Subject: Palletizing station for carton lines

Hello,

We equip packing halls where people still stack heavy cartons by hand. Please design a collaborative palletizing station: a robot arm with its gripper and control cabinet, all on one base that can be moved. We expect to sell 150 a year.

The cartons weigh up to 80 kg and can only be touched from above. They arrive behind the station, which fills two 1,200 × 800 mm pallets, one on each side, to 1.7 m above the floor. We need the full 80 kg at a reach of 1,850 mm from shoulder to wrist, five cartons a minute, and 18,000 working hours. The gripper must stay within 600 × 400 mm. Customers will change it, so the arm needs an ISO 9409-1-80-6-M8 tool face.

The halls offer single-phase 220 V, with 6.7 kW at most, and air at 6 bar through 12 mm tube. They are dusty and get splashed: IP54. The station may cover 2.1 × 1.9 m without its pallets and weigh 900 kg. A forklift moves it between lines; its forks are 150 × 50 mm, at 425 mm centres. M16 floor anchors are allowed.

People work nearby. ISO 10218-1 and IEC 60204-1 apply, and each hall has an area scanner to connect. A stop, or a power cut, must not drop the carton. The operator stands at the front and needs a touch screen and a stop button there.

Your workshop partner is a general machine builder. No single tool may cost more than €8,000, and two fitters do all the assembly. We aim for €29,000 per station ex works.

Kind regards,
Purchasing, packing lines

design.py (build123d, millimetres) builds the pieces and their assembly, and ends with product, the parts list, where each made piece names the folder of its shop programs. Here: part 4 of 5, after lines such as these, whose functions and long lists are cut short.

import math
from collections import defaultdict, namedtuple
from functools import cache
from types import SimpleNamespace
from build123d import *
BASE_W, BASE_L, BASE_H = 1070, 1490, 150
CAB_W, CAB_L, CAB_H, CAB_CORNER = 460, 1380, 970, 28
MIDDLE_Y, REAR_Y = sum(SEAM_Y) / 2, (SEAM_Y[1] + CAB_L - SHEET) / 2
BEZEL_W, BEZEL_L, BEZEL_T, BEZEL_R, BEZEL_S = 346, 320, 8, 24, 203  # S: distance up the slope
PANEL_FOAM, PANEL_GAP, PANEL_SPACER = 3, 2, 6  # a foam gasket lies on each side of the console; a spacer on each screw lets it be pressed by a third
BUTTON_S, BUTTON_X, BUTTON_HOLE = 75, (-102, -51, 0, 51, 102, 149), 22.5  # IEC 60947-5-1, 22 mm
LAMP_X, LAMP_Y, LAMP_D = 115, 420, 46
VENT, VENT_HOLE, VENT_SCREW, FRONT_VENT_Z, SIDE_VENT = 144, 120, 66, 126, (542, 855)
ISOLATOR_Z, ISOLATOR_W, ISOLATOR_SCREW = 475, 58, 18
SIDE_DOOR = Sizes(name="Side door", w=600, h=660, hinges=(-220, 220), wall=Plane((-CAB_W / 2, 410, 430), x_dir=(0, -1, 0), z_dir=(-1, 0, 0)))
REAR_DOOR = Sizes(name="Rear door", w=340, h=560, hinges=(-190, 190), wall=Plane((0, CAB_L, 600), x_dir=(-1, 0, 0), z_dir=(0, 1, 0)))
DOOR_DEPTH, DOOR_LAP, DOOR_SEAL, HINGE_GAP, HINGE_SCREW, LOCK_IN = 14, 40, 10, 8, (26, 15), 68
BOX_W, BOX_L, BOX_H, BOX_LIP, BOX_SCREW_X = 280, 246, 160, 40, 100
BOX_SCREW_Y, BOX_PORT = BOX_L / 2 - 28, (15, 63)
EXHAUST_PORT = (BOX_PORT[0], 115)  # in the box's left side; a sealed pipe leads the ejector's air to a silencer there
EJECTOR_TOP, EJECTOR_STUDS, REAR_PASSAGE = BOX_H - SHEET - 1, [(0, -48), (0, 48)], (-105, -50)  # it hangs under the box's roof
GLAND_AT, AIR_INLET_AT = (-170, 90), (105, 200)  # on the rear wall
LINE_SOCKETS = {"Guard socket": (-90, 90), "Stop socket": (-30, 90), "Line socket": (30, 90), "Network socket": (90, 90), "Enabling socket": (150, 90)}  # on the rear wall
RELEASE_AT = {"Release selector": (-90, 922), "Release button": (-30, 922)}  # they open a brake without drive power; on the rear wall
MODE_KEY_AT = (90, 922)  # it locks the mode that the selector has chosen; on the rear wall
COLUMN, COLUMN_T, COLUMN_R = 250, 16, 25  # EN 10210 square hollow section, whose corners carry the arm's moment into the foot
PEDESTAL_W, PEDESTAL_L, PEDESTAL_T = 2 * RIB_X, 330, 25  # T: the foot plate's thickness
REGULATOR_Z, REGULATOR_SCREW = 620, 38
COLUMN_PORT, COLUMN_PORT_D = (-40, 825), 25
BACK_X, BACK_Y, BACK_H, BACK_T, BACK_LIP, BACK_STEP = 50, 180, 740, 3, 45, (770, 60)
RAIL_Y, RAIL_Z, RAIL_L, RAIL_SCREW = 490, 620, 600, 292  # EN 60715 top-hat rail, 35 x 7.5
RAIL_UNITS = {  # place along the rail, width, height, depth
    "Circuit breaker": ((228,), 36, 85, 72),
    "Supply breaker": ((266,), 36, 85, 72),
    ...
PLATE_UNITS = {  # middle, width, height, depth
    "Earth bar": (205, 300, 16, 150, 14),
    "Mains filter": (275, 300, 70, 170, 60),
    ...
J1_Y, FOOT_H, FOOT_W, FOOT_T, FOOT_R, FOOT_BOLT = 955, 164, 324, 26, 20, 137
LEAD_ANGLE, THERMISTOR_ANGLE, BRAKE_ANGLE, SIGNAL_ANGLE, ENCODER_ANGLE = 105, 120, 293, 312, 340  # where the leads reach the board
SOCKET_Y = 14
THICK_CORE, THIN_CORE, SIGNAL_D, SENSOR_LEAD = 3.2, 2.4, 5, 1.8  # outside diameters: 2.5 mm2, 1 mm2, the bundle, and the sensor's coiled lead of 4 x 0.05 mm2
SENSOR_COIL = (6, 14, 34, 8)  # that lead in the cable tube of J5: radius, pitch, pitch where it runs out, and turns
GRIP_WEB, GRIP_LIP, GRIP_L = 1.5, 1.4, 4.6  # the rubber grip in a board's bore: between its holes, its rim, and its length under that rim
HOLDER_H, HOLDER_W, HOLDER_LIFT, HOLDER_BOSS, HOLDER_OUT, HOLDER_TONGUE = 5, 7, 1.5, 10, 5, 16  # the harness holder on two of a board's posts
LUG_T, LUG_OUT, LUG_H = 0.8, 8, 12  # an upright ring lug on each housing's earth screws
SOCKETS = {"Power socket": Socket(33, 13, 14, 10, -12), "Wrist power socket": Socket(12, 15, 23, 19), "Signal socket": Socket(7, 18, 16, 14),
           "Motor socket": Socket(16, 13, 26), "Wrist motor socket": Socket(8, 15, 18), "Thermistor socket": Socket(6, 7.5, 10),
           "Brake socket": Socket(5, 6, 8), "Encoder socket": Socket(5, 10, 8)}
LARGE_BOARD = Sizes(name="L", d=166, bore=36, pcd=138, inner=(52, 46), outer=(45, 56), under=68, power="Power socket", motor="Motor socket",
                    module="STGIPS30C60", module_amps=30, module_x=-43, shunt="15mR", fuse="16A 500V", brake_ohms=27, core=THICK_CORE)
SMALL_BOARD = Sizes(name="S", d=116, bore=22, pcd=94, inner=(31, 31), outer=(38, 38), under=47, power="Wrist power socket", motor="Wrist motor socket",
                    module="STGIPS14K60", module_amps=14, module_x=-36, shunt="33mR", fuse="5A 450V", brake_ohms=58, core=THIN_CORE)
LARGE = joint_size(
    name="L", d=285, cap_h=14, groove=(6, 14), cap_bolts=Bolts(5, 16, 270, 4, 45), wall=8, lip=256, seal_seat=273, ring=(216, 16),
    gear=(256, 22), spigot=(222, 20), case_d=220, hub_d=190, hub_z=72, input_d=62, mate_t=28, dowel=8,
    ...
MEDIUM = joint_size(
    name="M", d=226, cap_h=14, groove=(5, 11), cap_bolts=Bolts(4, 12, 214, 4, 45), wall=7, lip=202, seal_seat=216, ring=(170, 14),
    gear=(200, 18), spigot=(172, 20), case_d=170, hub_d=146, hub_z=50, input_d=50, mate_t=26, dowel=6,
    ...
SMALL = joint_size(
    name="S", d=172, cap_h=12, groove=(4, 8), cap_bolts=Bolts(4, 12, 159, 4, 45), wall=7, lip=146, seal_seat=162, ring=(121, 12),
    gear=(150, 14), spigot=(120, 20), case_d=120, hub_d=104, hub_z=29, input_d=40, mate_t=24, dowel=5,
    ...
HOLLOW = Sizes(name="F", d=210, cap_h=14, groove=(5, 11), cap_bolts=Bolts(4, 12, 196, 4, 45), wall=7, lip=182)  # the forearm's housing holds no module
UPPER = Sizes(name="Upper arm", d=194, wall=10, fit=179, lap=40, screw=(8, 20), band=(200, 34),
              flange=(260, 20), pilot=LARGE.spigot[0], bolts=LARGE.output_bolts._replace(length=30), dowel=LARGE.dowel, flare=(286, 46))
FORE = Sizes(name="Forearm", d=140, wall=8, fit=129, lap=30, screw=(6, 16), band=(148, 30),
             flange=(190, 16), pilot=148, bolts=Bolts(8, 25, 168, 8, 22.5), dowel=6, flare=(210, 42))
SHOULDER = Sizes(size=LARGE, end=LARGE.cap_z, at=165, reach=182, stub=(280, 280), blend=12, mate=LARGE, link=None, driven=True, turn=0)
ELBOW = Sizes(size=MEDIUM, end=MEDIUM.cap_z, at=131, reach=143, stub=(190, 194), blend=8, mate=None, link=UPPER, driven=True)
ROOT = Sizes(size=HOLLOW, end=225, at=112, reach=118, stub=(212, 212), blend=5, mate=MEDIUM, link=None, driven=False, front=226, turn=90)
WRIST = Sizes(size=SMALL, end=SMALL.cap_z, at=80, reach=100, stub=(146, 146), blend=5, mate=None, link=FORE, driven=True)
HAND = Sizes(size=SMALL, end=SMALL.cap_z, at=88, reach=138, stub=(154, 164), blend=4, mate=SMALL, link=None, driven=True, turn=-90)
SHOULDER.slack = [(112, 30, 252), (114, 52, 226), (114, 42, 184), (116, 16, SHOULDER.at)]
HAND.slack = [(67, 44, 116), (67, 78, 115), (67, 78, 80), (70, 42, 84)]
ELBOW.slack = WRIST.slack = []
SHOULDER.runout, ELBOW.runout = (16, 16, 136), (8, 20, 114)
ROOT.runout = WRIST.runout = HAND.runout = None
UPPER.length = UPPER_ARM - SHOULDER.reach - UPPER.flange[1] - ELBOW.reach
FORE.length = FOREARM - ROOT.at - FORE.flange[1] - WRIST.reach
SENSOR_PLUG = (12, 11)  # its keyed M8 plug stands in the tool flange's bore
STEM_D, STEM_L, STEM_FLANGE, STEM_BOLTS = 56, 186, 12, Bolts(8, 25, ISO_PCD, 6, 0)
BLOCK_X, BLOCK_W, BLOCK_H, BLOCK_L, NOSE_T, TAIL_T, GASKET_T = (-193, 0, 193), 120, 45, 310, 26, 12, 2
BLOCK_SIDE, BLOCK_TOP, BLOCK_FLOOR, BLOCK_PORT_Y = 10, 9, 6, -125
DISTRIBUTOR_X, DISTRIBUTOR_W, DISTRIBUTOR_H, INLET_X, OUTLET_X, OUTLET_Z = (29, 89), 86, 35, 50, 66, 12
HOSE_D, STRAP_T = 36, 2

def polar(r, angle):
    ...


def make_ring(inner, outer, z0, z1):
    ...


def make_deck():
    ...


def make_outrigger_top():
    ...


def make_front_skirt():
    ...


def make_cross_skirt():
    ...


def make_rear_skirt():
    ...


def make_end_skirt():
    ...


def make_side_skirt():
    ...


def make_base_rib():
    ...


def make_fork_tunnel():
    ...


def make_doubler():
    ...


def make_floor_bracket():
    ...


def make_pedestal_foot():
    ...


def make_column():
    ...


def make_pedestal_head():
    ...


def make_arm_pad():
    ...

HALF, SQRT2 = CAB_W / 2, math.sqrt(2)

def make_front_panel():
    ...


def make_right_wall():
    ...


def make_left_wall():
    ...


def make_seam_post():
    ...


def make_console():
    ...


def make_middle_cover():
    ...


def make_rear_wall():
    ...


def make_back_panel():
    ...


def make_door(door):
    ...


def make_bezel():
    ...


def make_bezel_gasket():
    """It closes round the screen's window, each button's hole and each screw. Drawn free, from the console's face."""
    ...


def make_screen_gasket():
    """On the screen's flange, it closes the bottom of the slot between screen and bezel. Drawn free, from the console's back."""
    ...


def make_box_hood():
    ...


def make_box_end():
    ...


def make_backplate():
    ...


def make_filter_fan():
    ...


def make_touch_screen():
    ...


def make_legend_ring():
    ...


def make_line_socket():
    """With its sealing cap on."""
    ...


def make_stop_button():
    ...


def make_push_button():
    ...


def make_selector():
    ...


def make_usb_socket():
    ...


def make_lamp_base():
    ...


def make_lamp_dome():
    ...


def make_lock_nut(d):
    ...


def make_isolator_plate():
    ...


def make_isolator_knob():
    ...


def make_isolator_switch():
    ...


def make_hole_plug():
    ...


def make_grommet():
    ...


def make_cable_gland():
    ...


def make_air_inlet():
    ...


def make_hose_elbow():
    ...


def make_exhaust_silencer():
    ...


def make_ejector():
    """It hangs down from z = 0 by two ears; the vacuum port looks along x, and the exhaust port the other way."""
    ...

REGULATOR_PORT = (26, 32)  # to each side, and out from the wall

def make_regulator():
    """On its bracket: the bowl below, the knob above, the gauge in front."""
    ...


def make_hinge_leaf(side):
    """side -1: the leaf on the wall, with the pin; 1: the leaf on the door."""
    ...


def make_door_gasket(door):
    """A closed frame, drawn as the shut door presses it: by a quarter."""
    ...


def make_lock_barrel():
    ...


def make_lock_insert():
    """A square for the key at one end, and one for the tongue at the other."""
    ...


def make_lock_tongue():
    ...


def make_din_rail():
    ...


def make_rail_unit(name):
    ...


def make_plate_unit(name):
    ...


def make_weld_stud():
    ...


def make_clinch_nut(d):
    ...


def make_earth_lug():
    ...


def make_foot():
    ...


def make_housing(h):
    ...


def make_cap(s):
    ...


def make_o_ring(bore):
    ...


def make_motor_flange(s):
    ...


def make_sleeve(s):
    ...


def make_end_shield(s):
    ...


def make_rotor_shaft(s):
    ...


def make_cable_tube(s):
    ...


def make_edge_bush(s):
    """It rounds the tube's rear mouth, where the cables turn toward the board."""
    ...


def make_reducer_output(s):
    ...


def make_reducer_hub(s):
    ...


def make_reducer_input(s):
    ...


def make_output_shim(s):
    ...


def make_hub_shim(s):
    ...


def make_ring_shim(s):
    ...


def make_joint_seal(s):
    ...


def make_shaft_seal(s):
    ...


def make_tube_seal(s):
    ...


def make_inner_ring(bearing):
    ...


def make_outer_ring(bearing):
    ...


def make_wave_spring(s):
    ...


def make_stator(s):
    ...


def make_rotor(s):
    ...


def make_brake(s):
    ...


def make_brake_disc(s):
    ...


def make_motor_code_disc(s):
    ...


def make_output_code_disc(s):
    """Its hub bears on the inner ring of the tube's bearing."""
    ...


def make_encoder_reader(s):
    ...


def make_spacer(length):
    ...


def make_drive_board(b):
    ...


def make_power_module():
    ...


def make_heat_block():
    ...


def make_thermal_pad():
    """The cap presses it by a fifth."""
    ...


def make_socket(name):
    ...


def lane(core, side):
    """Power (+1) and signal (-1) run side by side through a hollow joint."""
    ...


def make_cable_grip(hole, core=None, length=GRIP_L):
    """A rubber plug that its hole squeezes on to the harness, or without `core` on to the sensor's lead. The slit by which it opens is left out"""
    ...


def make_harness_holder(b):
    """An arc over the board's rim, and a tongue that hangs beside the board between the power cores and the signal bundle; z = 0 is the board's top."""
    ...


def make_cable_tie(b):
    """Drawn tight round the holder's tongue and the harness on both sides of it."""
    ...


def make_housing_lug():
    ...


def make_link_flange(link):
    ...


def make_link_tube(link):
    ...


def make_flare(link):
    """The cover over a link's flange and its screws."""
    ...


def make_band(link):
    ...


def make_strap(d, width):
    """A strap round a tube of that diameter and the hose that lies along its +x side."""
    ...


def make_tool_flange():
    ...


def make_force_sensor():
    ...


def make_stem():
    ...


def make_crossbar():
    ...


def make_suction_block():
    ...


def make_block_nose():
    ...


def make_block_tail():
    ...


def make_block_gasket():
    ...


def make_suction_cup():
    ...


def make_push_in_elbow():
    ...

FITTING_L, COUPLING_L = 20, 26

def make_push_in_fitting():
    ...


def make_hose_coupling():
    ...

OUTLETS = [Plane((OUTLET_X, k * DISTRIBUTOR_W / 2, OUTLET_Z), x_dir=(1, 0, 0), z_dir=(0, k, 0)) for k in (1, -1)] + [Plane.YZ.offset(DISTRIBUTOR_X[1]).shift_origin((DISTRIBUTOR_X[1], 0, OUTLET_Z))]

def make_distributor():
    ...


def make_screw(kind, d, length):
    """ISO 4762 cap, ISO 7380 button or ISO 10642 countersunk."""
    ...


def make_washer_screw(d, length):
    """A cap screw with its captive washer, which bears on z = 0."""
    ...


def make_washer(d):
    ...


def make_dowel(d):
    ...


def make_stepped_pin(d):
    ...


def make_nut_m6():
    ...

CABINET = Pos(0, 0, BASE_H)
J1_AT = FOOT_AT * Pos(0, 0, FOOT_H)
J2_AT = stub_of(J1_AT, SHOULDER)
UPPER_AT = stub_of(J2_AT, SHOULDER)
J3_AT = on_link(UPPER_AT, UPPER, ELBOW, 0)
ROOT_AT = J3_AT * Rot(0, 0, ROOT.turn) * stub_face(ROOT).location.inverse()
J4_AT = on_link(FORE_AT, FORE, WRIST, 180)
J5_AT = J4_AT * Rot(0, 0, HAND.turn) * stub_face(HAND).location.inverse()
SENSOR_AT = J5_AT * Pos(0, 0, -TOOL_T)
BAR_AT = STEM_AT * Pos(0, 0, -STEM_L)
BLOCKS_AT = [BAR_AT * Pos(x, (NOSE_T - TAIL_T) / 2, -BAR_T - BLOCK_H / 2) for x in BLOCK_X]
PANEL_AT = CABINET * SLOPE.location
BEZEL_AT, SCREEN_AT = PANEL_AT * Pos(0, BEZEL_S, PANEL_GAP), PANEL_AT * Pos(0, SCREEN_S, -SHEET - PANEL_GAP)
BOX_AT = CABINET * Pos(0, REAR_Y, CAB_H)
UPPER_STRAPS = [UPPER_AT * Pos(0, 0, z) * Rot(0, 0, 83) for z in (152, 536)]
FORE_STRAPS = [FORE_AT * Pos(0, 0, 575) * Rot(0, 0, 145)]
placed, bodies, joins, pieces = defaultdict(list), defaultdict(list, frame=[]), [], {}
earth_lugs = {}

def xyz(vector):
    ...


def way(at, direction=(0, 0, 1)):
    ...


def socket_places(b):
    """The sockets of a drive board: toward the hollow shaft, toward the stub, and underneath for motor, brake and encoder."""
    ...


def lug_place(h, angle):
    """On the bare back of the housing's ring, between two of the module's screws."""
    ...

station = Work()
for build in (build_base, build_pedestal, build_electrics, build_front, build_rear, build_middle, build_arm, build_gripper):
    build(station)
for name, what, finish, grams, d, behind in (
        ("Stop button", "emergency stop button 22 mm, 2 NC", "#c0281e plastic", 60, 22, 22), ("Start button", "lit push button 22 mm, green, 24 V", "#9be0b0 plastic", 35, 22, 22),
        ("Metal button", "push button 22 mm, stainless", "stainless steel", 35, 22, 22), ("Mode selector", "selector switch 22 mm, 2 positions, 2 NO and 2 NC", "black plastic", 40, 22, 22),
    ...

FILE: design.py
# Rails
#   220 V AC, 32 A, 4 mm2: gland > isolator > breaker > filter > contactor 1 > contactor 2 > rectifier; breaker > 6 A breaker > 24 V supply.
#     A cycle draws about 21 A rms; the 6.7 kW of a full lift last under 3 s.
#   Earth: mains > earth bar on the backplate > a stud on each cabinet section, door and cover and on the pedestal. Earth bar > a lug on the J1 housing, and from a
#     second lug on each housing to the next, in the section of the live cores; it passes no plug and no board. The foot, the links and the hollow elbow
#     are bolted on bare faces to earthed pieces.
#   310 V DC, 22 A, fused, both poles live: rectifier, with its braking resistor > two cores (2.5 mm2 to J3, then 1 mm2) > boards J1 to J5 in a chain,
#     each with its own fuse. On the boards a 6.4 mm barrier parts this rail from all that follows.
#     Discharge: the discharge relay drops with the contactors and lays 330 ohm across the bus, whose 4780 uF fall under 60 V in 2.6 s, 3.6 s after the isolator opens;
#     the safety relay reads its mirror contact. Should it fail, the rectifier's bleeder does the same in 2 minutes, and its lamp shows the charge.
#   24 V DC, 8 A, minus earthed: supply > backup supply > fused terminals > controller, safety relay, motion monitor, screen, and the drives' logic (1 A).
#   Signal bundle, 14 cores, from the terminals > boards in a chain: 24 V, CAN FD on a twisted pair, the safety relay's brake supply (3.5 A on two cores),
#     STO A and STO B, and a release line for each brake; at each board the next length moves the release lines on by one pin.
# Loads
#   Each motor: the power module of its own board, by the motor lead; its thermistor by a lead of its own. Peak currents: J1 and J2 15 A, J3 10 A, J4 and J5 4.5 A.
#   Each brake: that board's brake switches, by the brake lead. Each encoder reader: that board's 5 V and serial input, by the ribbon.
#   Force sensor: the coiled lead from the J5 board; it ends the bus.
#   Buttons, USB, line and network sockets, lamps, fans, screen, and the ejector's valves and vacuum switch: the controller's inputs, outputs and ports.
#   Mode selector, mode key and enabling socket: the motion monitor's inputs, each on two channels.
#   Air, 6 bar: inlet > regulator > ejector > silencer outside; vacuum: ejector > hose > distributor > three blocks. Without current the ejector keeps sucking; 63 cups hold 2.5 kN at -0.6 bar.
# Stopping, category 1 of IEC 60204-1
#   The stop button, the stop socket and the guard socket (scanner or light curtain), each on two channels, the motion monitor's two outputs and the braking
#   resistor's thermal switch go to the safety relay. It tells the controller at once, which stops the arm on its path at 5 m/s2 at most (0.6 s from full speed)
#   and closes the brakes at rest. After 1 s the relay itself drops the brake supply, STO A (the gate drivers' supply), STO B (the bridges' shutdown and a switch
#   in each brake's circuit), the discharge relay and both contactors, whose mirror contacts it reads. No processor can hold any of these on.
#   If the mains fail, the backup supply carries the same stop.
# Speed, zones and teaching, ISO 10218-1
#   Each encoder reader sends the angles of rotor and output in checked, numbered frames, which the drives only pass on along the bus. From these the motion monitor
#   works out the tool's place and speed, and trips the safety relay beyond its zones or limits, or when a frame is wrong or late.
#   Automatic: people are kept apart by the scanner, with 250 mm/s in its outer field and a monitored standstill in its inner one. The force sensor is no safety device.
#   Manual: the guard is muted only while a three-position enabling switch on the enabling socket is held in its middle, and the tool is held to 250 mm/s.
#   The selector's mode is taken over only while the mode key is turned; with the key out, the mode is locked.
# Freeing a person
#   The release selector picks one joint. While the release button's key is held, the backup supply feeds the brake supply and that joint's release line,
#   with the drives off and with or without mains. J2 and J3 sink when released: the arm is slung first.
# The harness in the arm
#   It has no sheath, so that its cores slide on each other as a joint turns; the earthed castings and tubes screen it. Its crimped contacts pass the hollow joints
#   and then click into the plugs. Each length is clamped just behind both plugs, by the grip in a board's bore or the tie on its holder, and twists freely between.
#   Free length and twist at the end of the range: J1 0.79 m, 230 degrees a metre; J2 0.59 m, 310; J3 1.33 m, 130; J4 0.40 m, 450, and under 200 in a pallet cycle.
#   That strains these thin cores less than 360 degrees a metre do an 8 mm torsion cable. At J5 the sensor's lead is a coil, which winds up or down by half a turn.
cables = []
CORE_D, CONTROL_D = 4, 4.5  # a control cable has two cores or more in one sheath


def on(body, at, *points):
    return [(body, (at * Pos(*p)).position) for p in points]


def fixed(*points):
    """Points in the cabinet."""
    return on("frame", CABINET, *points)


def runs(corners):
    return [(b - a).normalized() for (_, a), (_, b) in zip(corners, corners[1:])]


def cable(d, finish, corners, loop=()):
    """A cable along straight runs, with a bend of three diameters' radius or more at each corner; it may go on in a free loop through further points."""
    ways = runs(corners)
    through = [(*corners[0], ways[0])]
    for (body, p), a, b in zip(corners[1:], ways, ways[1:]):
        back = max(3.05 * d * math.tan(math.radians(a.get_angle(b)) / 2), d / 2)
        through += [(body, p - a * back, a), (body, p + b * back, b)]
    through.append((*corners[-1], ways[-1]))
    around = [p for _, p in (corners[-1], *loop, *loop[-1:])]
    through += [(body, p, (after - before).normalized()) for (body, p), before, after in zip(loop, around, around[2:])]
    cables.append({"d": d, "finish": finish, "through": [[body, xyz(p), xyz(w)] for body, p, w in through]})


def mouth(b, side, k):
    """Where the power or the signal cable leaves a board's inner (0) or outer (1) socket."""
    name = b.power if side > 0 else "Signal socket"
    return (socket_places(b)[name][k] * Pos(SOCKETS[name].depth / 2, 0, SOCKETS[name].lead)).position


def through_shaft(s, at, case, side):
    """From a board's inner socket through its grip into the cable tube."""
    start, y = mouth(s.board, side, 0), lane(s.core, side)
    return on(case, at * Pos(0, 0, s.board_z), start, (0, y, start.Z), (0, y, -40))


def through_stub(h, at, case, side):
    """From a board's outer socket down the holder's tongue and beside the motor, to the turn into the stub."""
    s, b = h.size, h.size.board
    start, drop = mouth(b, side, 1), b.d / 2 + HOLDER_OUT
    return (on(case, at * Pos(0, 0, s.board_z), start, (drop, start.Y, start.Z), (drop, start.Y, -32))
            + on(case, at, *[(*polar(r, side * a), z) for r, a, z in h.slack], ((h.slack[-1][0] + 16 if h.slack else drop), lane(b.core, side), h.at)))


def from_lug(h, at, case, angle, height):
    """Up from an earth lug to so high above the board."""
    lug = at * lug_place(h, angle)
    return on(case, lug, (0, LUG_OUT, LUG_H), (0, LUG_OUT, h.size.board_z + height - h.size.ring_z - h.size.ring[1]))


def inner_earth(h, at, case, high=22):
    """The side of the three cores on which the earth lies in the grip, and its way there from its lug, over the board's low parts."""
    s = h.size
    return way(at, (-1, 0, 0)), from_lug(h, at, case, -s.earth_angle, high) + on(case, at, (-s.core / math.sqrt(3), lane(s.core, 1), s.board_z + high))


def outer_earth(h, at, case, high=8):
    """The same for the tie, which it reaches round the board's rim."""
    s, b = h.size, h.size.board
    rim = [polar(s.ring_bolts.pcd / 2, s.earth_angle * k) for k in (0.72, 0.42)] + [(b.d / 2 + HOLDER_OUT, SOCKET_Y + b.core / math.sqrt(3))]
    return way(at, (0, 1, 0)), from_lug(h, at, case, s.earth_angle, high) + on(case, at, *[(*p, s.board_z + high) for p in rim])


def offsets(corners, first):
    """How far a line that runs beside a path, `first` away at its start, lies from each corner."""
    ways, out = runs(corners), [first]
    for a, b in zip(ways, ways[1:] + ways[-1:]):
        out.append(out[-1] - a * (out[-1].dot(a + b) / a.dot(a + b)))
    return out


def power_cores(core, corners, *earths):
    """Plus, minus and earth, lightly twisted together from plug to plug. Behind the clamp at each end the earth leaves the others for its lug."""
    (first, start), (last, end) = [(Vector(side), tail) for side, tail in earths]
    us, vs = offsets(corners, first), offsets(corners, runs(corners)[0].cross(first))
    twist, steps = math.degrees(math.atan2(last.dot(vs[-1]), last.dot(us[-1]))), len(corners) - 5
    for turn, finish in ((120, "red rubber"), (240, "black rubber"), (0, EARTH)):
        spots = [polar(core / math.sqrt(3), turn + twist * min(max(k - 2, 0), steps) / steps) for k in range(len(corners))]
        path = [(body, p + u * x + v * y) for (body, p), u, v, (x, y) in zip(corners, us, vs, spots)]
        cable(core, finish, path if turn else start + path[2:-2] + end[::-1])


def unit_top(name, k=0, dy=0, out=30, side=1):
    """A terminal on the top or bottom of a unit on the backplate."""
    if name in RAIL_UNITS:
        places, _, h, _ = RAIL_UNITS[name]
        return BACK_X - out, places[k] + dy, RAIL_Z + side * h / 2
    y, z, _, h, _ = PLATE_UNITS[name]
    return BACK_X - out, y + dy, z + side * h / 2


def unit_foot(name, k=0, dy=0, out=30):
    return unit_top(name, k, dy, out, -1)


def bridge(d, finish, a, b, z):
    """From one terminal to another, across at height z."""
    cable(d, finish, fixed(a, (*a[:2], z), (*b[:2], z), b))


def lead(d, finish, terminal, z, *further):
    """From a terminal up or down to height z, and on from there."""
    cable(d, finish, fixed(terminal, (*terminal[:2], z)) + [c for part in further for c in part])


POWER, SIGNAL, LOW, EARTH = "orange rubber", "#7a3fa0 rubber", "blue rubber", "#b5c91e rubber"


def arm_runs(side):
    """The five lengths of the harness, each from plug to plug."""
    source, z = (unit_top("Rectifier", dy=35, out=140), 480) if side > 0 else (unit_foot("Terminal strip", dy=8, out=20), 520)
    thick, thin = lane(THICK_CORE, side), lane(THIN_CORE, side)
    x, port = COLUMN_PORT[0] + thick, PEDESTAL_T + COLUMN_PORT[1]
    return [fixed(source, (*source[:2], z), (x, 780, z), (x, 780, port), (x, 860, port), (60, J1_Y - 60 - 3 * thick, port - 50), (0, J1_Y - thick, port + 40))
            + through_shaft(LARGE, J1_AT, "shoulder", side)[::-1],
            through_stub(SHOULDER, J1_AT, "shoulder", side) + on("shoulder", J2_AT, (1.4 * thick, 0, 120)) + through_shaft(LARGE, J2_AT, "upper arm", side)[::-1],
            through_stub(SHOULDER, J2_AT, "upper arm", side) + on("upper arm", UPPER_AT, (2 * thick, 0, 300)) + through_stub(ELBOW, J3_AT, "upper arm", side)[::-1],
            through_shaft(MEDIUM, J3_AT, "upper arm", side) + on("forearm", ROOT_AT, (60, 0, ROOT.at + thin), (5, 2 * thin, 185), (-65, 2 * thin, 140), (0, 2 * thin, 0))
            + through_stub(WRIST, J4_AT, "forearm", side)[::-1],
            through_shaft(SMALL, J4_AT, "forearm", side) + on("wrist", J4_AT, (0, thin, -SMALL.spigot[1])) + through_stub(HAND, J5_AT, "wrist", side)[::-1]]


def earth_terminal(k):
    """From the earth bar's terminal k, counted from below."""
    y, z, _, h, depth = PLATE_UNITS["Earth bar"]
    z += (k + 0.5) * h / 10 - h / 2
    return fixed((BACK_X - depth, y, z), (-30 - 6 * k, y, z))


J1, J2, J3, J4, J5 = (SHOULDER, J1_AT, "shoulder"), (SHOULDER, J2_AT, "upper arm"), (ELBOW, J3_AT, "upper arm"), (WRIST, J4_AT, "forearm"), (HAND, J5_AT, "wrist")
ARM_EARTHS = [(((1, 0, 0), earth_terminal(9) + fixed((-100, PLATE_UNITS["Earth bar"][0], 480))), inner_earth(*J1)), (outer_earth(*J1), inner_earth(*J2)),
              (outer_earth(*J2), outer_earth(*J3)), (inner_earth(*J3), outer_earth(*J4)), (inner_earth(*J4), outer_earth(*J5))]
for core, power, signal, earths in zip([THICK_CORE] * 3 + [THIN_CORE] * 2, arm_runs(1), arm_runs(-1), ARM_EARTHS):
    power_cores(core, power, *earths)
    cable(SIGNAL_D, SIGNAL, signal)
(coil_r, coil_pitch, end_pitch, turns), start = SENSOR_COIL, mouth(SMALL_BOARD, -1, 0)
coil, eighths, height = [], 8 * turns, SMALL.tube_top
for k in range(1, eighths):
    grown = math.sin(math.pi / 2 * min(1, k / 12, (eighths - k) / 12)) ** 2
    height -= (end_pitch + (coil_pitch - end_pitch) * grown ** 4) / 8
    coil.append((*polar(coil_r * grown, 45 * k), height))

cable(SENSOR_LEAD, SIGNAL, on("wrist", J5_AT * Pos(0, 0, SMALL.board_z), start, (0, 0, start.Z), (0, 0, -GRIP_L)),
      on("wrist", J5_AT, *coil[:eighths // 2]) + on("tool", J5_AT, *coil[eighths // 2:]) + on("tool", SENSOR_AT, (0, 0, SENSOR_PLUG[1])))

MODULES = (("J1", LARGE, J1_AT, "shoulder"), ("J2", LARGE, J2_AT, "upper arm"), ("J3", MEDIUM, J3_AT, "upper arm"), ("J4", SMALL, J4_AT, "forearm"), ("J5", SMALL, J5_AT, "wrist"))
for _, s, at, body in MODULES:
    r, z, winding = s.board.under, s.board_z, s.stator_z + s.stator[2]
    plug, notch, beside = z - SOCKETS[s.board.motor].h, at * Rot(0, 0, LEAD_ANGLE), s.lead[0] + s.lead[1] / 2 + 0.2
    cable(s.lead[1] - 1.5, POWER, on(body, notch, (s.lead[0], 0, winding), (s.lead[0], 0, s.shield_z + 6), (r, 0, plug - 7), (r, 0, plug)))
    plug = z - SOCKETS["Thermistor socket"].h
    cable(1.6, "white rubber", on(body, notch, (beside, 0, winding), (beside, 0, s.shield_z + 3), (beside + 5, 0, s.shield_top + 5))
          + on(body, at * Rot(0, 0, THERMISTOR_ANGLE), (r, 0, s.shield_top + 15), (r, 0, plug)))
    for y, finish in ((-1, "red rubber"), (1, LOW)):
        cable(1.6, finish, on(body, at * Rot(0, 0, BRAKE_ANGLE), (s.brake[0] / 2, y, s.brake_top - 6), (r, y, s.brake_top - 6), (r, y, z - SOCKETS["Brake socket"].h)))
    cable(1, "grey rubber", on(body, at * Rot(0, 0, ENCODER_ANGLE), (s.reader_bolts.pcd / 2 + 4, 0, s.disc_top + 1.5), (r, 0, s.disc_top + 1.5), (r, 0, z - SOCKETS["Encoder socket"].h)))


def mains(a, *corners):
    """Live and neutral, side by side from one pair of terminals to another."""
    *between, b = corners
    for k, finish in ((-3, "brown rubber"), (3, LOW)):
        cable(CORE_D, finish, fixed((a[0] + k, a[1] + k, a[2]), *[(x + k, y + k, z + k) for x, y, z in between], (b[0] + k, b[1] + k, b[2])))


def mains_bridge(a, b, z):
    mains(a, (*a[:2], z), (*b[:2], z), b)


cable(13, "black rubber", fixed((GLAND_AT[0], CAB_L + 60, GLAND_AT[1]), (GLAND_AT[0], 140, GLAND_AT[1]), (0, 45, 260), (0, 45, ISOLATOR_Z - 36)))
mains((0, 45, ISOLATOR_Z + 36), (0, 45, 560), (20, 150, 560), (20, 150, 715), (*unit_top("Circuit breaker")[:2], 715), unit_top("Circuit breaker"))
mains_bridge(unit_foot("Circuit breaker", dy=-8), unit_top("Mains filter", out=50), 480)
mains(unit_foot("Mains filter", out=45), (5, 275, 160), (-80, 275, 160), (-80, 313, 520), (*unit_foot("Contactor")[:2], 520), unit_foot("Contactor"))
mains_bridge(unit_top("Contactor"), unit_top("Contactor", 1), 700)
mains_bridge(unit_foot("Contactor", 1), unit_top("Rectifier", dy=-25, out=60), 500)
mains_bridge(unit_foot("Rectifier", dy=35), unit_foot("Braking resistor", out=20), 125)
mains_bridge(unit_foot("Circuit breaker", dy=6, out=48), unit_foot("Supply breaker", dy=6, out=48), 545)
mains_bridge(unit_top("Supply breaker", out=48), unit_top("Power supply", out=85), 730)
bridge(5, LOW, unit_foot("Power supply", dy=10, out=50), unit_top("Backup supply", dy=-45, out=50), 470)
bridge(5, LOW, unit_top("Backup supply", dy=-25, out=25), unit_foot("Terminal strip", dy=-24, out=25), 490)
bridge(CONTROL_D, "yellow rubber", unit_top("Safety relay", dy=14, out=25), unit_top("Terminal strip", dy=-22, out=25), 712)
bridge(CONTROL_D, "yellow rubber", unit_top("Braking resistor", out=15), unit_foot("Safety relay", dy=-14, out=15), 505)
bridge(CONTROL_D, SIGNAL, unit_top("Terminal strip", dy=22, out=25), unit_top("Motion controller", dy=-50, out=25), 712)
bridge(4, LOW, unit_foot("Terminal strip", dy=22, out=25), unit_foot("Motion controller", dy=-52, out=25), 540)
bridge(CONTROL_D, LOW, unit_foot("Terminal strip", dy=-10, out=12), unit_foot("Safety relay", out=12), 550)
bridge(CONTROL_D, LOW, unit_top("Safety relay", out=70), unit_top("Contactor", 0, out=70), 700)
bridge(CONTROL_D, LOW, unit_top("Safety relay", out=55), unit_top("Contactor", 1, out=55), 690)
bridge(CONTROL_D, LOW, unit_top("Safety relay", out=40), unit_top("Motion controller", dy=-60, out=40), 700)
bridge(CONTROL_D, "yellow rubber", unit_top("Safety relay", dy=12, out=92), unit_top("Motion monitor", dy=-12, out=92), 705)
bridge(CONTROL_D, SIGNAL, unit_foot("Terminal strip", dy=15, out=32), unit_foot("Motion monitor", dy=-12, out=32), 548)
bridge(CONTROL_D, LOW, unit_top("Safety relay", dy=-12, out=6), unit_top("Discharge relay", out=6), 700)
bridge(CORE_D, POWER, unit_top("Rectifier", dy=55, out=110), unit_foot("Discharge relay", out=62), 462)
bridge(CORE_D, POWER, unit_foot("Discharge relay", out=42), unit_top("Discharge resistor", out=10), 490)
bridge(CORE_D, POWER, unit_foot("Discharge resistor", out=10), unit_foot("Rectifier", dy=55, out=10), 105)


def earth_wire(k, *further):
    cable(CORE_D, EARTH, earth_terminal(k) + [c for part in further for c in part])


def bond(k, name, *corners, body="frame"):
    """Down to the floor, along it, and up to a stud."""
    lug, y, low = earth_lugs[name], PLATE_UNITS["Earth bar"][0], 48 + 5 * k
    x1, y1, _ = lug.position
    earth_wire(k, fixed((-30 - 6 * k, y, low), *[(*p, low) for p in corners]), on(body, Location(), (x1, y1, BASE_H + low)), on(body, lug, (0, 0, 0)))


def door_bond(k, door, *corners):
    """Up beside the doorway's hinge side, and from there in a slack loop to the door."""
    name, y, low = door.name.lower(), PLATE_UNITS["Earth bar"][0], 48 + 5 * k
    face, x = CABINET * door.wall.location, LOCK_IN - door.w / 2
    earth_wire(k, fixed((-30 - 6 * k, y, low), *[(*p, low) for p in corners]), on("frame", face, (x, low - door.wall.origin.Z, -90), (x, 0, -90), (x, 0, -45), (x, -170, -45)),
               on(name, earth_lugs[name], (0, 152, 0), (0, 0, 0)))


bond(0, "pedestal", (-30, 760))
bond(1, "front section", (-36, 700))
door_bond(2, SIDE_DOOR, (-42, 642))
bond(3, "left cover", (-48, 720), (-140, 760), (-140, MIDDLE_Y))
bond(4, "right cover", (-54, 690), (-146, 740), (-146, 1096), (160, 1096), (160, MIDDLE_Y))
bond(5, "rear section", (-60, 670), (-152, 720), (-152, 1200), (200, 1200))
door_bond(6, REAR_DOOR, (-66, 650), (-158, 700), (-158, 1290))
earth_wire(7, fixed((-72, 240, 337.5), (-72, 240, 470), (-72, 385, 470), (-72, 385, 440)))
earth_wire(8, fixed((-78, 45, 352.5), (-78, 45, ISOLATOR_Z), (-13, 45, ISOLATOR_Z)))
behind = lambda x, depth, far: on("frame", PANEL_AT * Pos(x, BUTTON_S, PANEL_GAP + BEZEL_T), (0, 0, -far), (0, 0, -depth))
lead(4, "yellow rubber", unit_top("Safety relay", out=95), 760, fixed((BUTTON_X[0], 200, 760)), behind(BUTTON_X[0], 44, 85))
for k, x in enumerate(BUTTON_X[1:]):
    terminal = unit_top("Motion monitor", out=70) if k == 3 else unit_top("Motion controller", dy=-48 + 8 * k, out=55)  # the fourth is the mode selector
    lead(CONTROL_D, "grey rubber", terminal, 772 + 6 * k, fixed((x, 200, 772 + 6 * k)), behind(x, 40, 80))
screen = lambda x: on("frame", SCREEN_AT * Pos(x, 60), (0, 0, -90), (0, 0, -40))
lead(6, "grey rubber", unit_top("Motion controller", out=70), 815, screen(-20))
lead(4, LOW, unit_top("Terminal strip", dy=-8, out=25), 830, screen(25))
for k, x in enumerate((-LAMP_X, LAMP_X)):
    lead(CONTROL_D, "grey rubber", unit_top("Motion controller", dy=15 + 10 * k, out=70), 880, fixed((x, LAMP_Y, 880), (x, LAMP_Y, CAB_H - 22)))
lead(CONTROL_D, LOW, unit_top("Motion controller", dy=62, out=25), 770, fixed((HALF - 25, SIDE_VENT[0], 770), (HALF - 25, SIDE_VENT[0], SIDE_VENT[1] - VENT_HOLE / 2 + 0.5)))
lead(CONTROL_D, LOW, unit_foot("Motion controller", dy=35, out=25), 30, fixed((0, 25, 30), (0, 25, FRONT_VENT_Z - VENT_HOLE / 2 + 0.5)))
for k, (name, (x, z)) in enumerate(LINE_SOCKETS.items()):
    terminal = unit_foot("Safety relay", dy=8 * k, out=85) if k < 2 else unit_foot("Motion controller", dy=10 * k, out=65) if k < 4 else unit_foot("Motion monitor", out=85)
    y, low = 690 + 10 * k, 120 + 10 * k
    lead(CONTROL_D, "grey rubber", terminal, 550 - 7 * k, fixed((-140, y, 550 - 7 * k), (-140, y, low), (-140, 1260, low), (x, 1315, z), (x, CAB_L - 22, z)))
for k, (x, z) in enumerate(RELEASE_AT.values()):
    lead(CONTROL_D, "yellow rubber", unit_top("Terminal strip", dy=4 + 8 * k, out=12), 900 + 8 * k,
         fixed((-160, 760, 900 + 8 * k), (-160, 1260, 900 + 8 * k), (x, 1305, z), (x, CAB_L - 40, z)))
lead(CONTROL_D, "yellow rubber", unit_top("Motion monitor", dy=12, out=60), 916,
     fixed((-160, 790, 916), (-160, 1230, 916), (MODE_KEY_AT[0], 1290, MODE_KEY_AT[1]), (MODE_KEY_AT[0], CAB_L - 40, MODE_KEY_AT[1])))
px, py, ejector_y = REAR_PASSAGE[0], REAR_Y + REAR_PASSAGE[1], REAR_Y + BOX_PORT[0]
lead(4, "grey rubber", unit_top("Motion controller", dy=50, out=70), 880,
     fixed((-160, 780, 880), (-160, 1130, 880), (px, py - 7, 880), (px, py - 7, CAB_H + 30), (-30, py - 7, CAB_H + 55), (-30, ejector_y - 35, CAB_H + 55)))
(ax, az), ry = AIR_INLET_AT, J1_Y + COLUMN / 2 + REGULATOR_PORT[1]
cable(12, LOW, fixed((ax, CAB_L - 22, az), (ax, ry, az), (ax, ry, REGULATOR_Z), (REGULATOR_PORT[0], ry, REGULATOR_Z)))
cable(12, LOW, fixed((-REGULATOR_PORT[0], ry, REGULATOR_Z), (px, ry, REGULATOR_Z), (px, py + 3, 800), (px, py + 3, CAB_H + 60),
                     (px, ejector_y + 16, CAB_H + 60), (-60, ejector_y + 16, CAB_H + 60)))
cable(22, "clear", on("frame", BOX_AT, (80, *BOX_PORT), (BOX_W / 2 - 14, *BOX_PORT)))
cable(22, "clear", on("frame", BOX_AT, (-80, *EXHAUST_PORT), (14 - BOX_W / 2, *EXHAUST_PORT)))

hose_on = lambda body, at, d, *heights: on(body, at, *[((d + HOSE_D) / 2 + 1, 0, z) for z in heights])
cable(HOSE_D, "#141414 rubber",
      on("frame", BOX_AT, (BOX_W / 2 + 30, BOX_PORT[0] - 35, BOX_PORT[1])) + fixed((BOX_W / 2 + 30, 1170, CAB_H + BOX_PORT[1]), (195, 1050, 1022), (195, 720, 989), (-440, 720, 989))
      + on("shoulder", Location(), (-490, 720, 1470)) + hose_on("upper arm", UPPER_STRAPS[0], UPPER.d, -45, 45) + on("upper arm", Location(), (-305, 805, 1990))
      + hose_on("upper arm", UPPER_STRAPS[1], UPPER.d, -45, 20),
      on("upper arm", Location(), (-395, 835, 2268), (-480, 895, 2298), (-478, 1015, 2310), (-438, 1098, 2400), (-422, 1092, 2510), (-362, 1008, 2590), (-258, 965, 2598))
      + on("forearm", Location(), (-150, 997, 2598), (-85, 1075, 2584), (-38, 1230, 2520)) + hose_on("forearm", FORE_STRAPS[0], FORE.d, -200, -30, 15)
      + on("forearm", Location(), (-32, 1715, 2520), (-70, 1805, 2556), (-110, 1920, 2548), (-135, 2005, 2485), (-150, 2030, 2405), (-200, 2000, 2330))
      + on("tool", Location(), (-238, 1935, 2296), (-256, 1872, 2270), (-266, 1830, 2232)) + on("tool", BAR_AT, (INLET_X - 2, 0, 100), (INLET_X, 0, DISTRIBUTOR_H + COUPLING_L)))
ARCHES = ([(OUTLET_X, 110, OUTLET_Z), (-60, 110, 40), (-170, -20, 110)], [], [(150, 0, OUTLET_Z), (220, 120, 30), (225, 125, 150), (205, 35, 150), (BLOCK_X[2], 30, 14)])
for x0, at, outlet, arch in zip(BLOCK_X, BLOCKS_AT, OUTLETS, ARCHES):
    port = on("tool", at * Pos(0, BLOCK_PORT_Y, BLOCK_H / 2 + 21) * Rot(0, 0, 0 if x0 else -90), (0, OUTLET_X, 0), (0, 26, 0))
    cable(12, "clear", on("tool", BAR_AT * outlet.location, (0, 0, FITTING_L)) + on("tool", BAR_AT, *arch) + port)


if __name__ == "__main__":
    def copies(name, piece):
        return [at * piece for at in placed[name]]

    assembly = Compound(children=[
        *copies("Deck", make_deck()),  # Deck
        *copies("Outrigger top", make_outrigger_top()),  # Outrigger top
        *copies("Doubler", make_doubler()),  # Doubler
        *copies("Base rib", make_base_rib()),  # Base rib
        *copies("Front skirt", make_front_skirt()),  # Front skirt
        *copies("Cross skirt", make_cross_skirt()),  # Cross skirt
        *copies("Side skirt", make_side_skirt()),  # Side skirt
        *copies("Rear skirt", make_rear_skirt()),  # Rear skirt
        *copies("End skirt", make_end_skirt()),  # End skirt
        *copies("Fork tunnel", make_fork_tunnel()),  # Fork tunnel
        *copies("Floor bracket", make_floor_bracket()),  # Floor bracket
        *copies("Pedestal head", make_pedestal_head()),  # Pedestal head
        *copies("Arm pad", make_arm_pad()),  # Arm pad
        *copies("Pedestal foot", make_pedestal_foot()),  # Pedestal foot
        *copies("Column", make_column()),  # Column
        *copies("Earth stud", make_weld_stud()),  # Earth stud
        *copies("Earth lug", make_earth_lug()),  # Earth lug
        *copies("Toothed washer", make_ring(6.4, 11, 0, 0.7)),  # Toothed washer
        *copies("Grommet", make_grommet()),  # Grommet
        *copies("Column grip", make_cable_grip(COLUMN_PORT_D, THICK_CORE, COLUMN_T + 2)),  # Column grip
        *copies("Filter regulator", make_regulator()),  # Filter regulator
        *copies("Backplate", make_backplate()),  # Backplate
        *copies("DIN rail", make_din_rail()),  # DIN rail
        *copies("Circuit breaker", make_rail_unit("Circuit breaker")),  # Circuit breaker
        *copies("Supply breaker", make_rail_unit("Supply breaker")),  # Supply breaker
        *copies("Contactor", make_rail_unit("Contactor")),  # Contactor
        *copies("Safety relay", make_rail_unit("Safety relay")),  # Safety relay
        *copies("Power supply", make_rail_unit("Power supply")),  # Power supply
        *copies("Terminal strip", make_rail_unit("Terminal strip")),  # Terminal strip
        *copies("Motion controller", make_rail_unit("Motion controller")),  # Motion controller
        *copies("Motion monitor", make_rail_unit("Motion monitor")),  # Motion monitor
        *copies("Discharge relay", make_rail_unit("Discharge relay")),  # Discharge relay
        *copies("Discharge resistor", make_plate_unit("Discharge resistor")),  # Discharge resistor
        *copies("Earth bar", make_plate_unit("Earth bar")),  # Earth bar
        *copies("Mains filter", make_plate_unit("Mains filter")),  # Mains filter
        *copies("Rectifier", make_plate_unit("Rectifier")),  # Rectifier
        *copies("Backup supply", make_plate_unit("Backup supply")),  # Backup supply
        *copies("Braking resistor", make_plate_unit("Braking resistor")),  # Braking resistor
        *copies("Front panel", make_front_panel()),  # Front panel
        *copies("Right wall", make_right_wall()),  # Right wall
        *copies("Left wall", make_left_wall()),  # Left wall
        *copies("Console", make_console()),  # Console
        *copies("Seam post", make_seam_post()),  # Seam post
        *copies("Bezel", make_bezel()),  # Bezel
        *copies("Bezel gasket", make_bezel_gasket()),  # Bezel gasket
        *copies("Screen gasket", make_screen_gasket()),  # Screen gasket
        *copies("Panel spacer", make_ring(3.2, PANEL_SPACER, 0, PANEL_GAP)),  # Panel spacer
        *copies("Touch screen", make_touch_screen()),  # Touch screen
        *copies("Stop legend ring", make_legend_ring()),  # Stop legend ring
        *copies("Stop button", make_stop_button()),  # Stop button
        *copies("Start button", make_push_button()),  # Start button
        *copies("Metal button", make_push_button()),  # Metal button
        *copies("Mode selector", make_selector()),  # Mode selector
        *copies("USB socket", make_usb_socket()),  # USB socket
        *copies("Lamp base", make_lamp_base()),  # Lamp base
        *copies("Lamp dome", make_lamp_dome()),  # Lamp dome
        *copies("Filter fan", make_filter_fan()),  # Filter fan
        *copies("Isolator plate", make_isolator_plate()),  # Isolator plate
        *copies("Isolator knob", make_isolator_knob()),  # Isolator knob
        *copies("Isolator switch", make_isolator_switch()),  # Isolator switch
        *copies("Hole plug", make_hole_plug()),  # Hole plug
        *copies("Side door", make_door(SIDE_DOOR)),  # Side door
        *copies("Side door gasket", make_door_gasket(SIDE_DOOR)),  # Side door gasket
        *copies("Lock barrel", make_lock_barrel()),  # Lock barrel
        *copies("Lock insert", make_lock_insert()),  # Lock insert
        *copies("Lock tongue", make_lock_tongue()),  # Lock tongue
        *copies("Hinge door leaf", make_hinge_leaf(1)),  # Hinge door leaf
        *copies("Hinge wall leaf", make_hinge_leaf(-1)),  # Hinge wall leaf
        *copies("Box hood", make_box_hood()),  # Box hood
        *copies("Box end", make_box_end()),  # Box end
        *copies("Hose elbow", make_hose_elbow()),  # Hose elbow
        *copies("Exhaust silencer", make_exhaust_silencer()),  # Exhaust silencer
        *copies("Weld stud", make_weld_stud()),  # Weld stud
        *copies("Back panel", make_back_panel()),  # Back panel
        *copies("Rear wall", make_rear_wall()),  # Rear wall
        *copies("Vacuum ejector", make_ejector()),  # Vacuum ejector
        *copies("Air inlet", make_air_inlet()),  # Air inlet
        *copies("Mains gland", make_cable_gland()),  # Mains gland
        *copies("Guard socket", make_line_socket()),  # Guard socket
        *copies("Stop socket", make_line_socket()),  # Stop socket
        *copies("Line socket", make_line_socket()),  # Line socket
        *copies("Network socket", make_line_socket()),  # Network socket
        *copies("Enabling socket", make_line_socket()),  # Enabling socket
        *copies("Mode key", make_selector()),  # Mode key
        *copies("Release selector", make_selector()),  # Release selector
        *copies("Release button", make_selector()),  # Release button
        *copies("Rear door", make_door(REAR_DOOR)),  # Rear door
        *copies("Rear door gasket", make_door_gasket(REAR_DOOR)),  # Rear door gasket
        *copies("Middle cover", make_middle_cover()),  # Middle cover
        *copies("Foot", make_foot()),  # Foot
        *copies("Reducer output L", make_reducer_output(LARGE)),  # Reducer output L
        *copies("Reducer input L", make_reducer_input(LARGE)),  # Reducer input L
        *copies("Reducer hub L", make_reducer_hub(LARGE)),  # Reducer hub L
        *copies("Hub shim L", make_hub_shim(LARGE)),  # Hub shim L
        *copies("Motor flange L", make_motor_flange(LARGE)),  # Motor flange L
        *copies("Hub O-ring L", make_o_ring(LARGE.hub_ring)),  # Hub O-ring L
        *copies("Shaft seal L", make_shaft_seal(LARGE)),  # Shaft seal L
        *copies("Rotor shaft L", make_rotor_shaft(LARGE)),  # Rotor shaft L
        *copies("Tube seal L", make_tube_seal(LARGE)),  # Tube seal L
        *copies("Motor rotor L", make_rotor(LARGE)),  # Motor rotor L
        *copies("Bearing inner ring L", make_inner_ring(LARGE.bearing)),  # Bearing inner ring L
        *copies("Bearing outer ring L", make_outer_ring(LARGE.bearing)),  # Bearing outer ring L
        *copies("Motor sleeve L", make_sleeve(LARGE)),  # Motor sleeve L
        *copies("Motor stator L", make_stator(LARGE)),  # Motor stator L
        *copies("Wave spring L", make_wave_spring(LARGE)),  # Wave spring L
        *copies("End shield L", make_end_shield(LARGE)),  # End shield L
        *copies("Brake L", make_brake(LARGE)),  # Brake L
        *copies("Brake disc L", make_brake_disc(LARGE)),  # Brake disc L
        *copies("Brake J1", make_brake(LARGE)),  # Brake J1
        *copies("Brake disc J1", make_brake_disc(LARGE)),  # Brake disc J1
        *copies("Motor code disc L", make_motor_code_disc(LARGE)),  # Motor code disc L
        *copies("Cable tube L", make_cable_tube(LARGE)),  # Cable tube L
        *copies("Tube bearing inner ring L", make_inner_ring(LARGE.tube_bearing)),  # Tube bearing inner ring L
        *copies("Tube bearing outer ring L", make_outer_ring(LARGE.tube_bearing)),  # Tube bearing outer ring L
        *copies("Edge bush L", make_edge_bush(LARGE)),  # Edge bush L
        *copies("Output code disc L", make_output_code_disc(LARGE)),  # Output code disc L
        *copies("Encoder reader L", make_encoder_reader(LARGE)),  # Encoder reader L
        *copies("Spacer L", make_spacer(LARGE.spacer)),  # Spacer L
        *copies("Drive board L", make_drive_board(LARGE_BOARD)),  # Drive board L
        *copies("Power module L", make_power_module()),  # Power module L
        *copies("Power socket", make_socket("Power socket")),  # Power socket
        *copies("Signal socket", make_socket("Signal socket")),  # Signal socket
        *copies("Motor socket", make_socket("Motor socket")),  # Motor socket
        *copies("Thermistor socket", make_socket("Thermistor socket")),  # Thermistor socket
        *copies("Brake socket", make_socket("Brake socket")),  # Brake socket
        *copies("Encoder socket", make_socket("Encoder socket")),  # Encoder socket
        *copies("Heat block", make_heat_block()),  # Heat block
        *copies("Thermal pad", make_thermal_pad()),  # Thermal pad
        *copies("Output shim L", make_output_shim(LARGE)),  # Output shim L
        *copies("Ring shim L", make_ring_shim(LARGE)),  # Ring shim L
        *copies("Shoulder housing", make_housing(SHOULDER)),  # Shoulder housing
        *copies("Joint seal L", make_joint_seal(LARGE)),  # Joint seal L
        *copies("Cap L", make_cap(LARGE)),  # Cap L
        *copies("Cap O-ring L", make_o_ring(LARGE.lip)),  # Cap O-ring L
        *copies("Elbow housing", make_housing(ELBOW)),  # Elbow housing
        *copies("Joint seal M", make_joint_seal(MEDIUM)),  # Joint seal M
        *copies("Upper arm flange", make_link_flange(UPPER)),  # Upper arm flange
        *copies("Upper arm tube", make_link_tube(UPPER)),  # Upper arm tube
        *copies("Upper arm flare", make_flare(UPPER)),  # Upper arm flare
        *copies("Upper arm band", make_band(UPPER)),  # Upper arm band
        *copies("Forearm housing", make_housing(ROOT)),  # Forearm housing
        *copies("Reducer output M", make_reducer_output(MEDIUM)),  # Reducer output M
        *copies("Reducer input M", make_reducer_input(MEDIUM)),  # Reducer input M
        *copies("Reducer hub M", make_reducer_hub(MEDIUM)),  # Reducer hub M
        *copies("Hub shim M", make_hub_shim(MEDIUM)),  # Hub shim M
        *copies("Motor flange M", make_motor_flange(MEDIUM)),  # Motor flange M
        *copies("Hub O-ring M", make_o_ring(MEDIUM.hub_ring)),  # Hub O-ring M
        *copies("Shaft seal M", make_shaft_seal(MEDIUM)),  # Shaft seal M
        *copies("Rotor shaft M", make_rotor_shaft(MEDIUM)),  # Rotor shaft M
        *copies("Tube seal M", make_tube_seal(MEDIUM)),  # Tube seal M
        *copies("Motor rotor M", make_rotor(MEDIUM)),  # Motor rotor M
        *copies("Bearing inner ring M", make_inner_ring(MEDIUM.bearing)),  # Bearing inner ring M
        *copies("Bearing outer ring M", make_outer_ring(MEDIUM.bearing)),  # Bearing outer ring M
        *copies("Motor sleeve M", make_sleeve(MEDIUM)),  # Motor sleeve M
        *copies("Motor stator M", make_stator(MEDIUM)),  # Motor stator M
        *copies("Wave spring M", make_wave_spring(MEDIUM)),  # Wave spring M
        *copies("End shield M", make_end_shield(MEDIUM)),  # End shield M
        *copies("Brake M", make_brake(MEDIUM)),  # Brake M
        *copies("Brake disc M", make_brake_disc(MEDIUM)),  # Brake disc M
        *copies("Motor code disc M", make_motor_code_disc(MEDIUM)),  # Motor code disc M
        *copies("Cable tube M", make_cable_tube(MEDIUM)),  # Cable tube M
        *copies("Tube bearing inner ring M", make_inner_ring(MEDIUM.tube_bearing)),  # Tube bearing inner ring M
        *copies("Tube bearing outer ring M", make_outer_ring(MEDIUM.tube_bearing)),  # Tube bearing outer ring M
        *copies("Edge bush M", make_edge_bush(MEDIUM)),  # Edge bush M
        *copies("Output code disc M", make_output_code_disc(MEDIUM)),  # Output code disc M
        *copies("Encoder reader M", make_encoder_reader(MEDIUM)),  # Encoder reader M
        *copies("Spacer M", make_spacer(MEDIUM.spacer)),  # Spacer M
        *copies("Output shim M", make_output_shim(MEDIUM)),  # Output shim M
        *copies("Ring shim M", make_ring_shim(MEDIUM)),  # Ring shim M
        *copies("Cap M", make_cap(MEDIUM)),  # Cap M
        *copies("Cap O-ring M", make_o_ring(MEDIUM.lip)),  # Cap O-ring M
        *copies("Cap F", make_cap(HOLLOW)),  # Cap F
        *copies("Cap O-ring F", make_o_ring(HOLLOW.lip)),  # Cap O-ring F
        *copies("Wrist housing", make_housing(WRIST)),  # Wrist housing
        *copies("Joint seal S", make_joint_seal(SMALL)),  # Joint seal S
        *copies("Forearm flange", make_link_flange(FORE)),  # Forearm flange
        *copies("Forearm tube", make_link_tube(FORE)),  # Forearm tube
        *copies("Forearm flare", make_flare(FORE)),  # Forearm flare
        *copies("Forearm band", make_band(FORE)),  # Forearm band
        *copies("Hand housing", make_housing(HAND)),  # Hand housing
        *copies("Reducer output S", make_reducer_output(SMALL)),  # Reducer output S
        *copies("Reducer input S", make_reducer_input(SMALL)),  # Reducer input S
        *copies("Reducer hub S", make_reducer_hub(SMALL)),  # Reducer hub S
        *copies("Hub shim S", make_hub_shim(SMALL)),  # Hub shim S
        *copies("Motor flange S", make_motor_flange(SMALL)),  # Motor flange S
        *copies("Hub O-ring S", make_o_ring(SMALL.hub_ring)),  # Hub O-ring S
        *copies("Shaft seal S", make_shaft_seal(SMALL)),  # Shaft seal S
        *copies("Rotor shaft S", make_rotor_shaft(SMALL)),  # Rotor shaft S
        *copies("Tube seal S", make_tube_seal(SMALL)),  # Tube seal S
        *copies("Motor rotor S", make_rotor(SMALL)),  # Motor rotor S
        *copies("Bearing inner ring S", make_inner_ring(SMALL.bearing)),  # Bearing inner ring S
        *copies("Bearing outer ring S", make_outer_ring(SMALL.bearing)),  # Bearing outer ring S
        *copies("Motor sleeve S", make_sleeve(SMALL)),  # Motor sleeve S
        *copies("Motor stator S", make_stator(SMALL)),  # Motor stator S
        *copies("Wave spring S", make_wave_spring(SMALL)),  # Wave spring S
        *copies("End shield S", make_end_shield(SMALL)),  # End shield S
        *copies("Brake S", make_brake(SMALL)),  # Brake S
        *copies("Brake disc S", make_brake_disc(SMALL)),  # Brake disc S
        *copies("Motor code disc S", make_motor_code_disc(SMALL)),  # Motor code disc S
        *copies("Cable tube S", make_cable_tube(SMALL)),  # Cable tube S
        *copies("Tube bearing inner ring S", make_inner_ring(SMALL.tube_bearing)),  # Tube bearing inner ring S
        *copies("Tube bearing outer ring S", make_outer_ring(SMALL.tube_bearing)),  # Tube bearing outer ring S
        *copies("Edge bush S", make_edge_bush(SMALL)),  # Edge bush S
        *copies("Output code disc S", make_output_code_disc(SMALL)),  # Output code disc S
        *copies("Encoder reader S", make_encoder_reader(SMALL)),  # Encoder reader S
        *copies("Spacer S", make_spacer(SMALL.spacer)),  # Spacer S
        *copies("Drive board S", make_drive_board(SMALL_BOARD)),  # Drive board S
        *copies("Power module S", make_power_module()),  # Power module S
        *copies("Wrist power socket", make_socket("Wrist power socket")),  # Wrist power socket
        *copies("Wrist motor socket", make_socket("Wrist motor socket")),  # Wrist motor socket
        *copies("Output shim S", make_output_shim(SMALL)),  # Output shim S
        *copies("Ring shim S", make_ring_shim(SMALL)),  # Ring shim S
        *copies("Cap S", make_cap(SMALL)),  # Cap S
        *copies("Cap O-ring S", make_o_ring(SMALL.lip)),  # Cap O-ring S

        *copies("Housing lug", make_housing_lug()),  # Housing lug
        *copies("Cable grip L", make_cable_grip(LARGE.board.bore, LARGE.core)),  # Cable grip L
        *copies("Cable grip M", make_cable_grip(MEDIUM.board.bore, MEDIUM.core)),  # Cable grip M
        *copies("Cable grip S", make_cable_grip(SMALL.board.bore, SMALL.core)),  # Cable grip S
        *copies("Cable grip J5", make_cable_grip(SMALL.board.bore)),  # Cable grip J5
        *copies("Harness holder L", make_harness_holder(LARGE_BOARD)),  # Harness holder L
        *copies("Harness holder S", make_harness_holder(SMALL_BOARD)),  # Harness holder S
        *copies("Cable tie L", make_cable_tie(LARGE_BOARD)),  # Cable tie L
        *copies("Cable tie S", make_cable_tie(SMALL_BOARD)),  # Cable tie S
        *copies("Tool flange", make_tool_flange()),  # Tool flange
        *copies("Upper arm strap", make_strap(UPPER.d, 25)),  # Upper arm strap
        *copies("Forearm strap", make_strap(FORE.d, 25)),  # Forearm strap
        *copies("Force sensor", make_force_sensor()),  # Force sensor
        *copies("Stem", make_stem()),  # Stem
        *copies("Crossbar", make_crossbar()),  # Crossbar
        *copies("Distributor", make_distributor()),  # Distributor
        *copies("Hose coupling", make_hose_coupling()),  # Hose coupling
        *copies("Push-in fitting", make_push_in_fitting()),  # Push-in fitting
        *copies("Suction block", make_suction_block()),  # Suction block
        *copies("Block gasket", make_block_gasket()),  # Block gasket
        *copies("Block nose", make_block_nose()),  # Block nose
        *copies("Block tail", make_block_tail()),  # Block tail
        *copies("Suction cup", make_suction_cup()),  # Suction cup
        *copies("Push-in elbow", make_push_in_elbow()),  # Push-in elbow
        *copies("Stem strap", make_strap(STEM_D, 12)),  # Stem strap
        *copies("Button screw M3x6", make_screw("button", 3, 6)),  # Button screw M3x6
        *copies("Button screw M5x8", make_screw("button", 5, 8)),  # Button screw M5x8
        *copies("Button screw M5x12", make_screw("button", 5, 12)),  # Button screw M5x12
        *copies("Button screw M6x12", make_screw("button", 6, 12)),  # Button screw M6x12
        *copies("Button screw M8x12", make_screw("button", 8, 12)),  # Button screw M8x12
        *copies("Cap screw M3x8", make_screw("cap", 3, 8)),  # Cap screw M3x8
        *copies("Cap screw M3x14", make_screw("cap", 3, 14)),  # Cap screw M3x14
        *copies("Cap screw M3x16", make_screw("cap", 3, 16)),  # Cap screw M3x16
        *copies("Cap screw M3x20", make_screw("cap", 3, 20)),  # Cap screw M3x20
        *copies("Cap screw M3x25", make_screw("cap", 3, 25)),  # Cap screw M3x25
        *copies("Cap screw M4x8", make_screw("cap", 4, 8)),  # Cap screw M4x8
        *copies("Cap screw M4x10", make_screw("cap", 4, 10)),  # Cap screw M4x10
        *copies("Cap screw M4x12", make_screw("cap", 4, 12)),  # Cap screw M4x12
        *copies("Cap screw M4x25", make_screw("cap", 4, 25)),  # Cap screw M4x25
        *copies("Cap screw M5x10", make_screw("cap", 5, 10)),  # Cap screw M5x10
        *copies("Cap screw M5x16", make_screw("cap", 5, 16)),  # Cap screw M5x16
        *copies("Cap screw M5x35", make_screw("cap", 5, 35)),  # Cap screw M5x35
        *copies("Cap screw M6x12", make_screw("cap", 6, 12)),  # Cap screw M6x12
        *copies("Cap screw M6x20", make_screw("cap", 6, 20)),  # Cap screw M6x20
        *copies("Cap screw M6x25", make_screw("cap", 6, 25)),  # Cap screw M6x25
        *copies("Cap screw M6x30", make_screw("cap", 6, 30)),  # Cap screw M6x30
        *copies("Cap screw M6x45", make_screw("cap", 6, 45)),  # Cap screw M6x45
        *copies("Cap screw M6x60", make_screw("cap", 6, 60)),  # Cap screw M6x60
        *copies("Cap screw M8x20", make_screw("cap", 8, 20)),  # Cap screw M8x20
        *copies("Cap screw M8x25", make_screw("cap", 8, 25)),  # Cap screw M8x25
        *copies("Cap screw M8x35", make_screw("cap", 8, 35)),  # Cap screw M8x35
        *copies("Cap screw M8x40", make_screw("cap", 8, 40)),  # Cap screw M8x40
        *copies("Cap screw M10x30", make_screw("cap", 10, 30)),  # Cap screw M10x30
        *copies("Cap screw M10x40", make_screw("cap", 10, 40)),  # Cap screw M10x40
        *copies("Cap screw M16x50", make_screw("cap", 16, 50)),  # Cap screw M16x50
        *copies("Cap screw M16x55", make_screw("cap", 16, 55)),  # Cap screw M16x55
        *copies("Clinch nut M4", make_clinch_nut(4)),  # Clinch nut M4
        *copies("Clinch nut M5", make_clinch_nut(5)),  # Clinch nut M5
        *copies("Countersunk screw M6x16", make_screw("countersunk", 6, 16)),  # Countersunk screw M6x16
        *copies("Countersunk screw M8x20", make_screw("countersunk", 8, 20)),  # Countersunk screw M8x20
        *copies("Dowel 5", make_dowel(5)),  # Dowel 5
        *copies("Dowel 6", make_dowel(6)),  # Dowel 6
        *copies("Dowel 8", make_dowel(8)),  # Dowel 8
        *copies("Lock nut M22", make_lock_nut(22)),  # Lock nut M22
        *copies("Lock nut M25", make_lock_nut(25)),  # Lock nut M25
        *copies("Lock nut M32", make_lock_nut(32)),  # Lock nut M32
        *copies("Nut M6", make_nut_m6()),  # Nut M6
        *copies("Stepped pin 5", make_stepped_pin(5)),  # Stepped pin 5
        *copies("Stepped pin 6", make_stepped_pin(6)),  # Stepped pin 6
        *copies("Stepped pin 8", make_stepped_pin(8)),  # Stepped pin 8
        *copies("Washer M6", make_washer(6)),  # Washer M6
        *copies("Washer M10", make_washer(10)),  # Washer M10
        *copies("Washer M16", make_washer(16)),  # Washer M16
        *copies("Washer screw M5x20", make_washer_screw(5, 20)),  # Washer screw M5x20
        *copies("Washer screw M5x25", make_washer_screw(5, 25)),  # Washer screw M5x25
        *copies("Washer screw M6x30", make_washer_screw(6, 30)),  # Washer screw M6x30
        *copies("Washer screw M8x25", make_washer_screw(8, 25)),  # Washer screw M8x25
        *copies("Washer screw M10x30", make_washer_screw(10, 30)),  # Washer screw M10x30
        *copies("Washer screw M10x40", make_washer_screw(10, 40)),  # Washer screw M10x40
    ])

    X, Z, FULL = [1, 0, 0], [0, 0, 1], [-180, 180]
    # The elbow goes 170 degrees each way from the stretched arm; beyond that the wrist's drive would meet the shoulder.
    # The ranges are each joint's own: within them the controller keeps the arm off the cabinet and off itself, and spares the hose.
    AXES = (("frame", "shoulder", Z, FULL), ("shoulder", "upper arm", X, FULL), ("upper arm", "forearm", X, [-80, 260]), ("forearm", "wrist", X, FULL), ("wrist", "tool", Z, FULL))
    MOTORS = [f"{s.name}-{sum(other is s for _, other, *_ in MODULES[:k + 1])}" for k, (_, s, *_) in enumerate(MODULES)]

    def pose(turn, shoulder, elbow, tool, seconds):
        """J4 keeps the cups level."""
        return {"move": {"J1": turn, "J2": shoulder, "J3": elbow, "J4": -shoulder - elbow, "J5": tool}, "seconds": seconds}
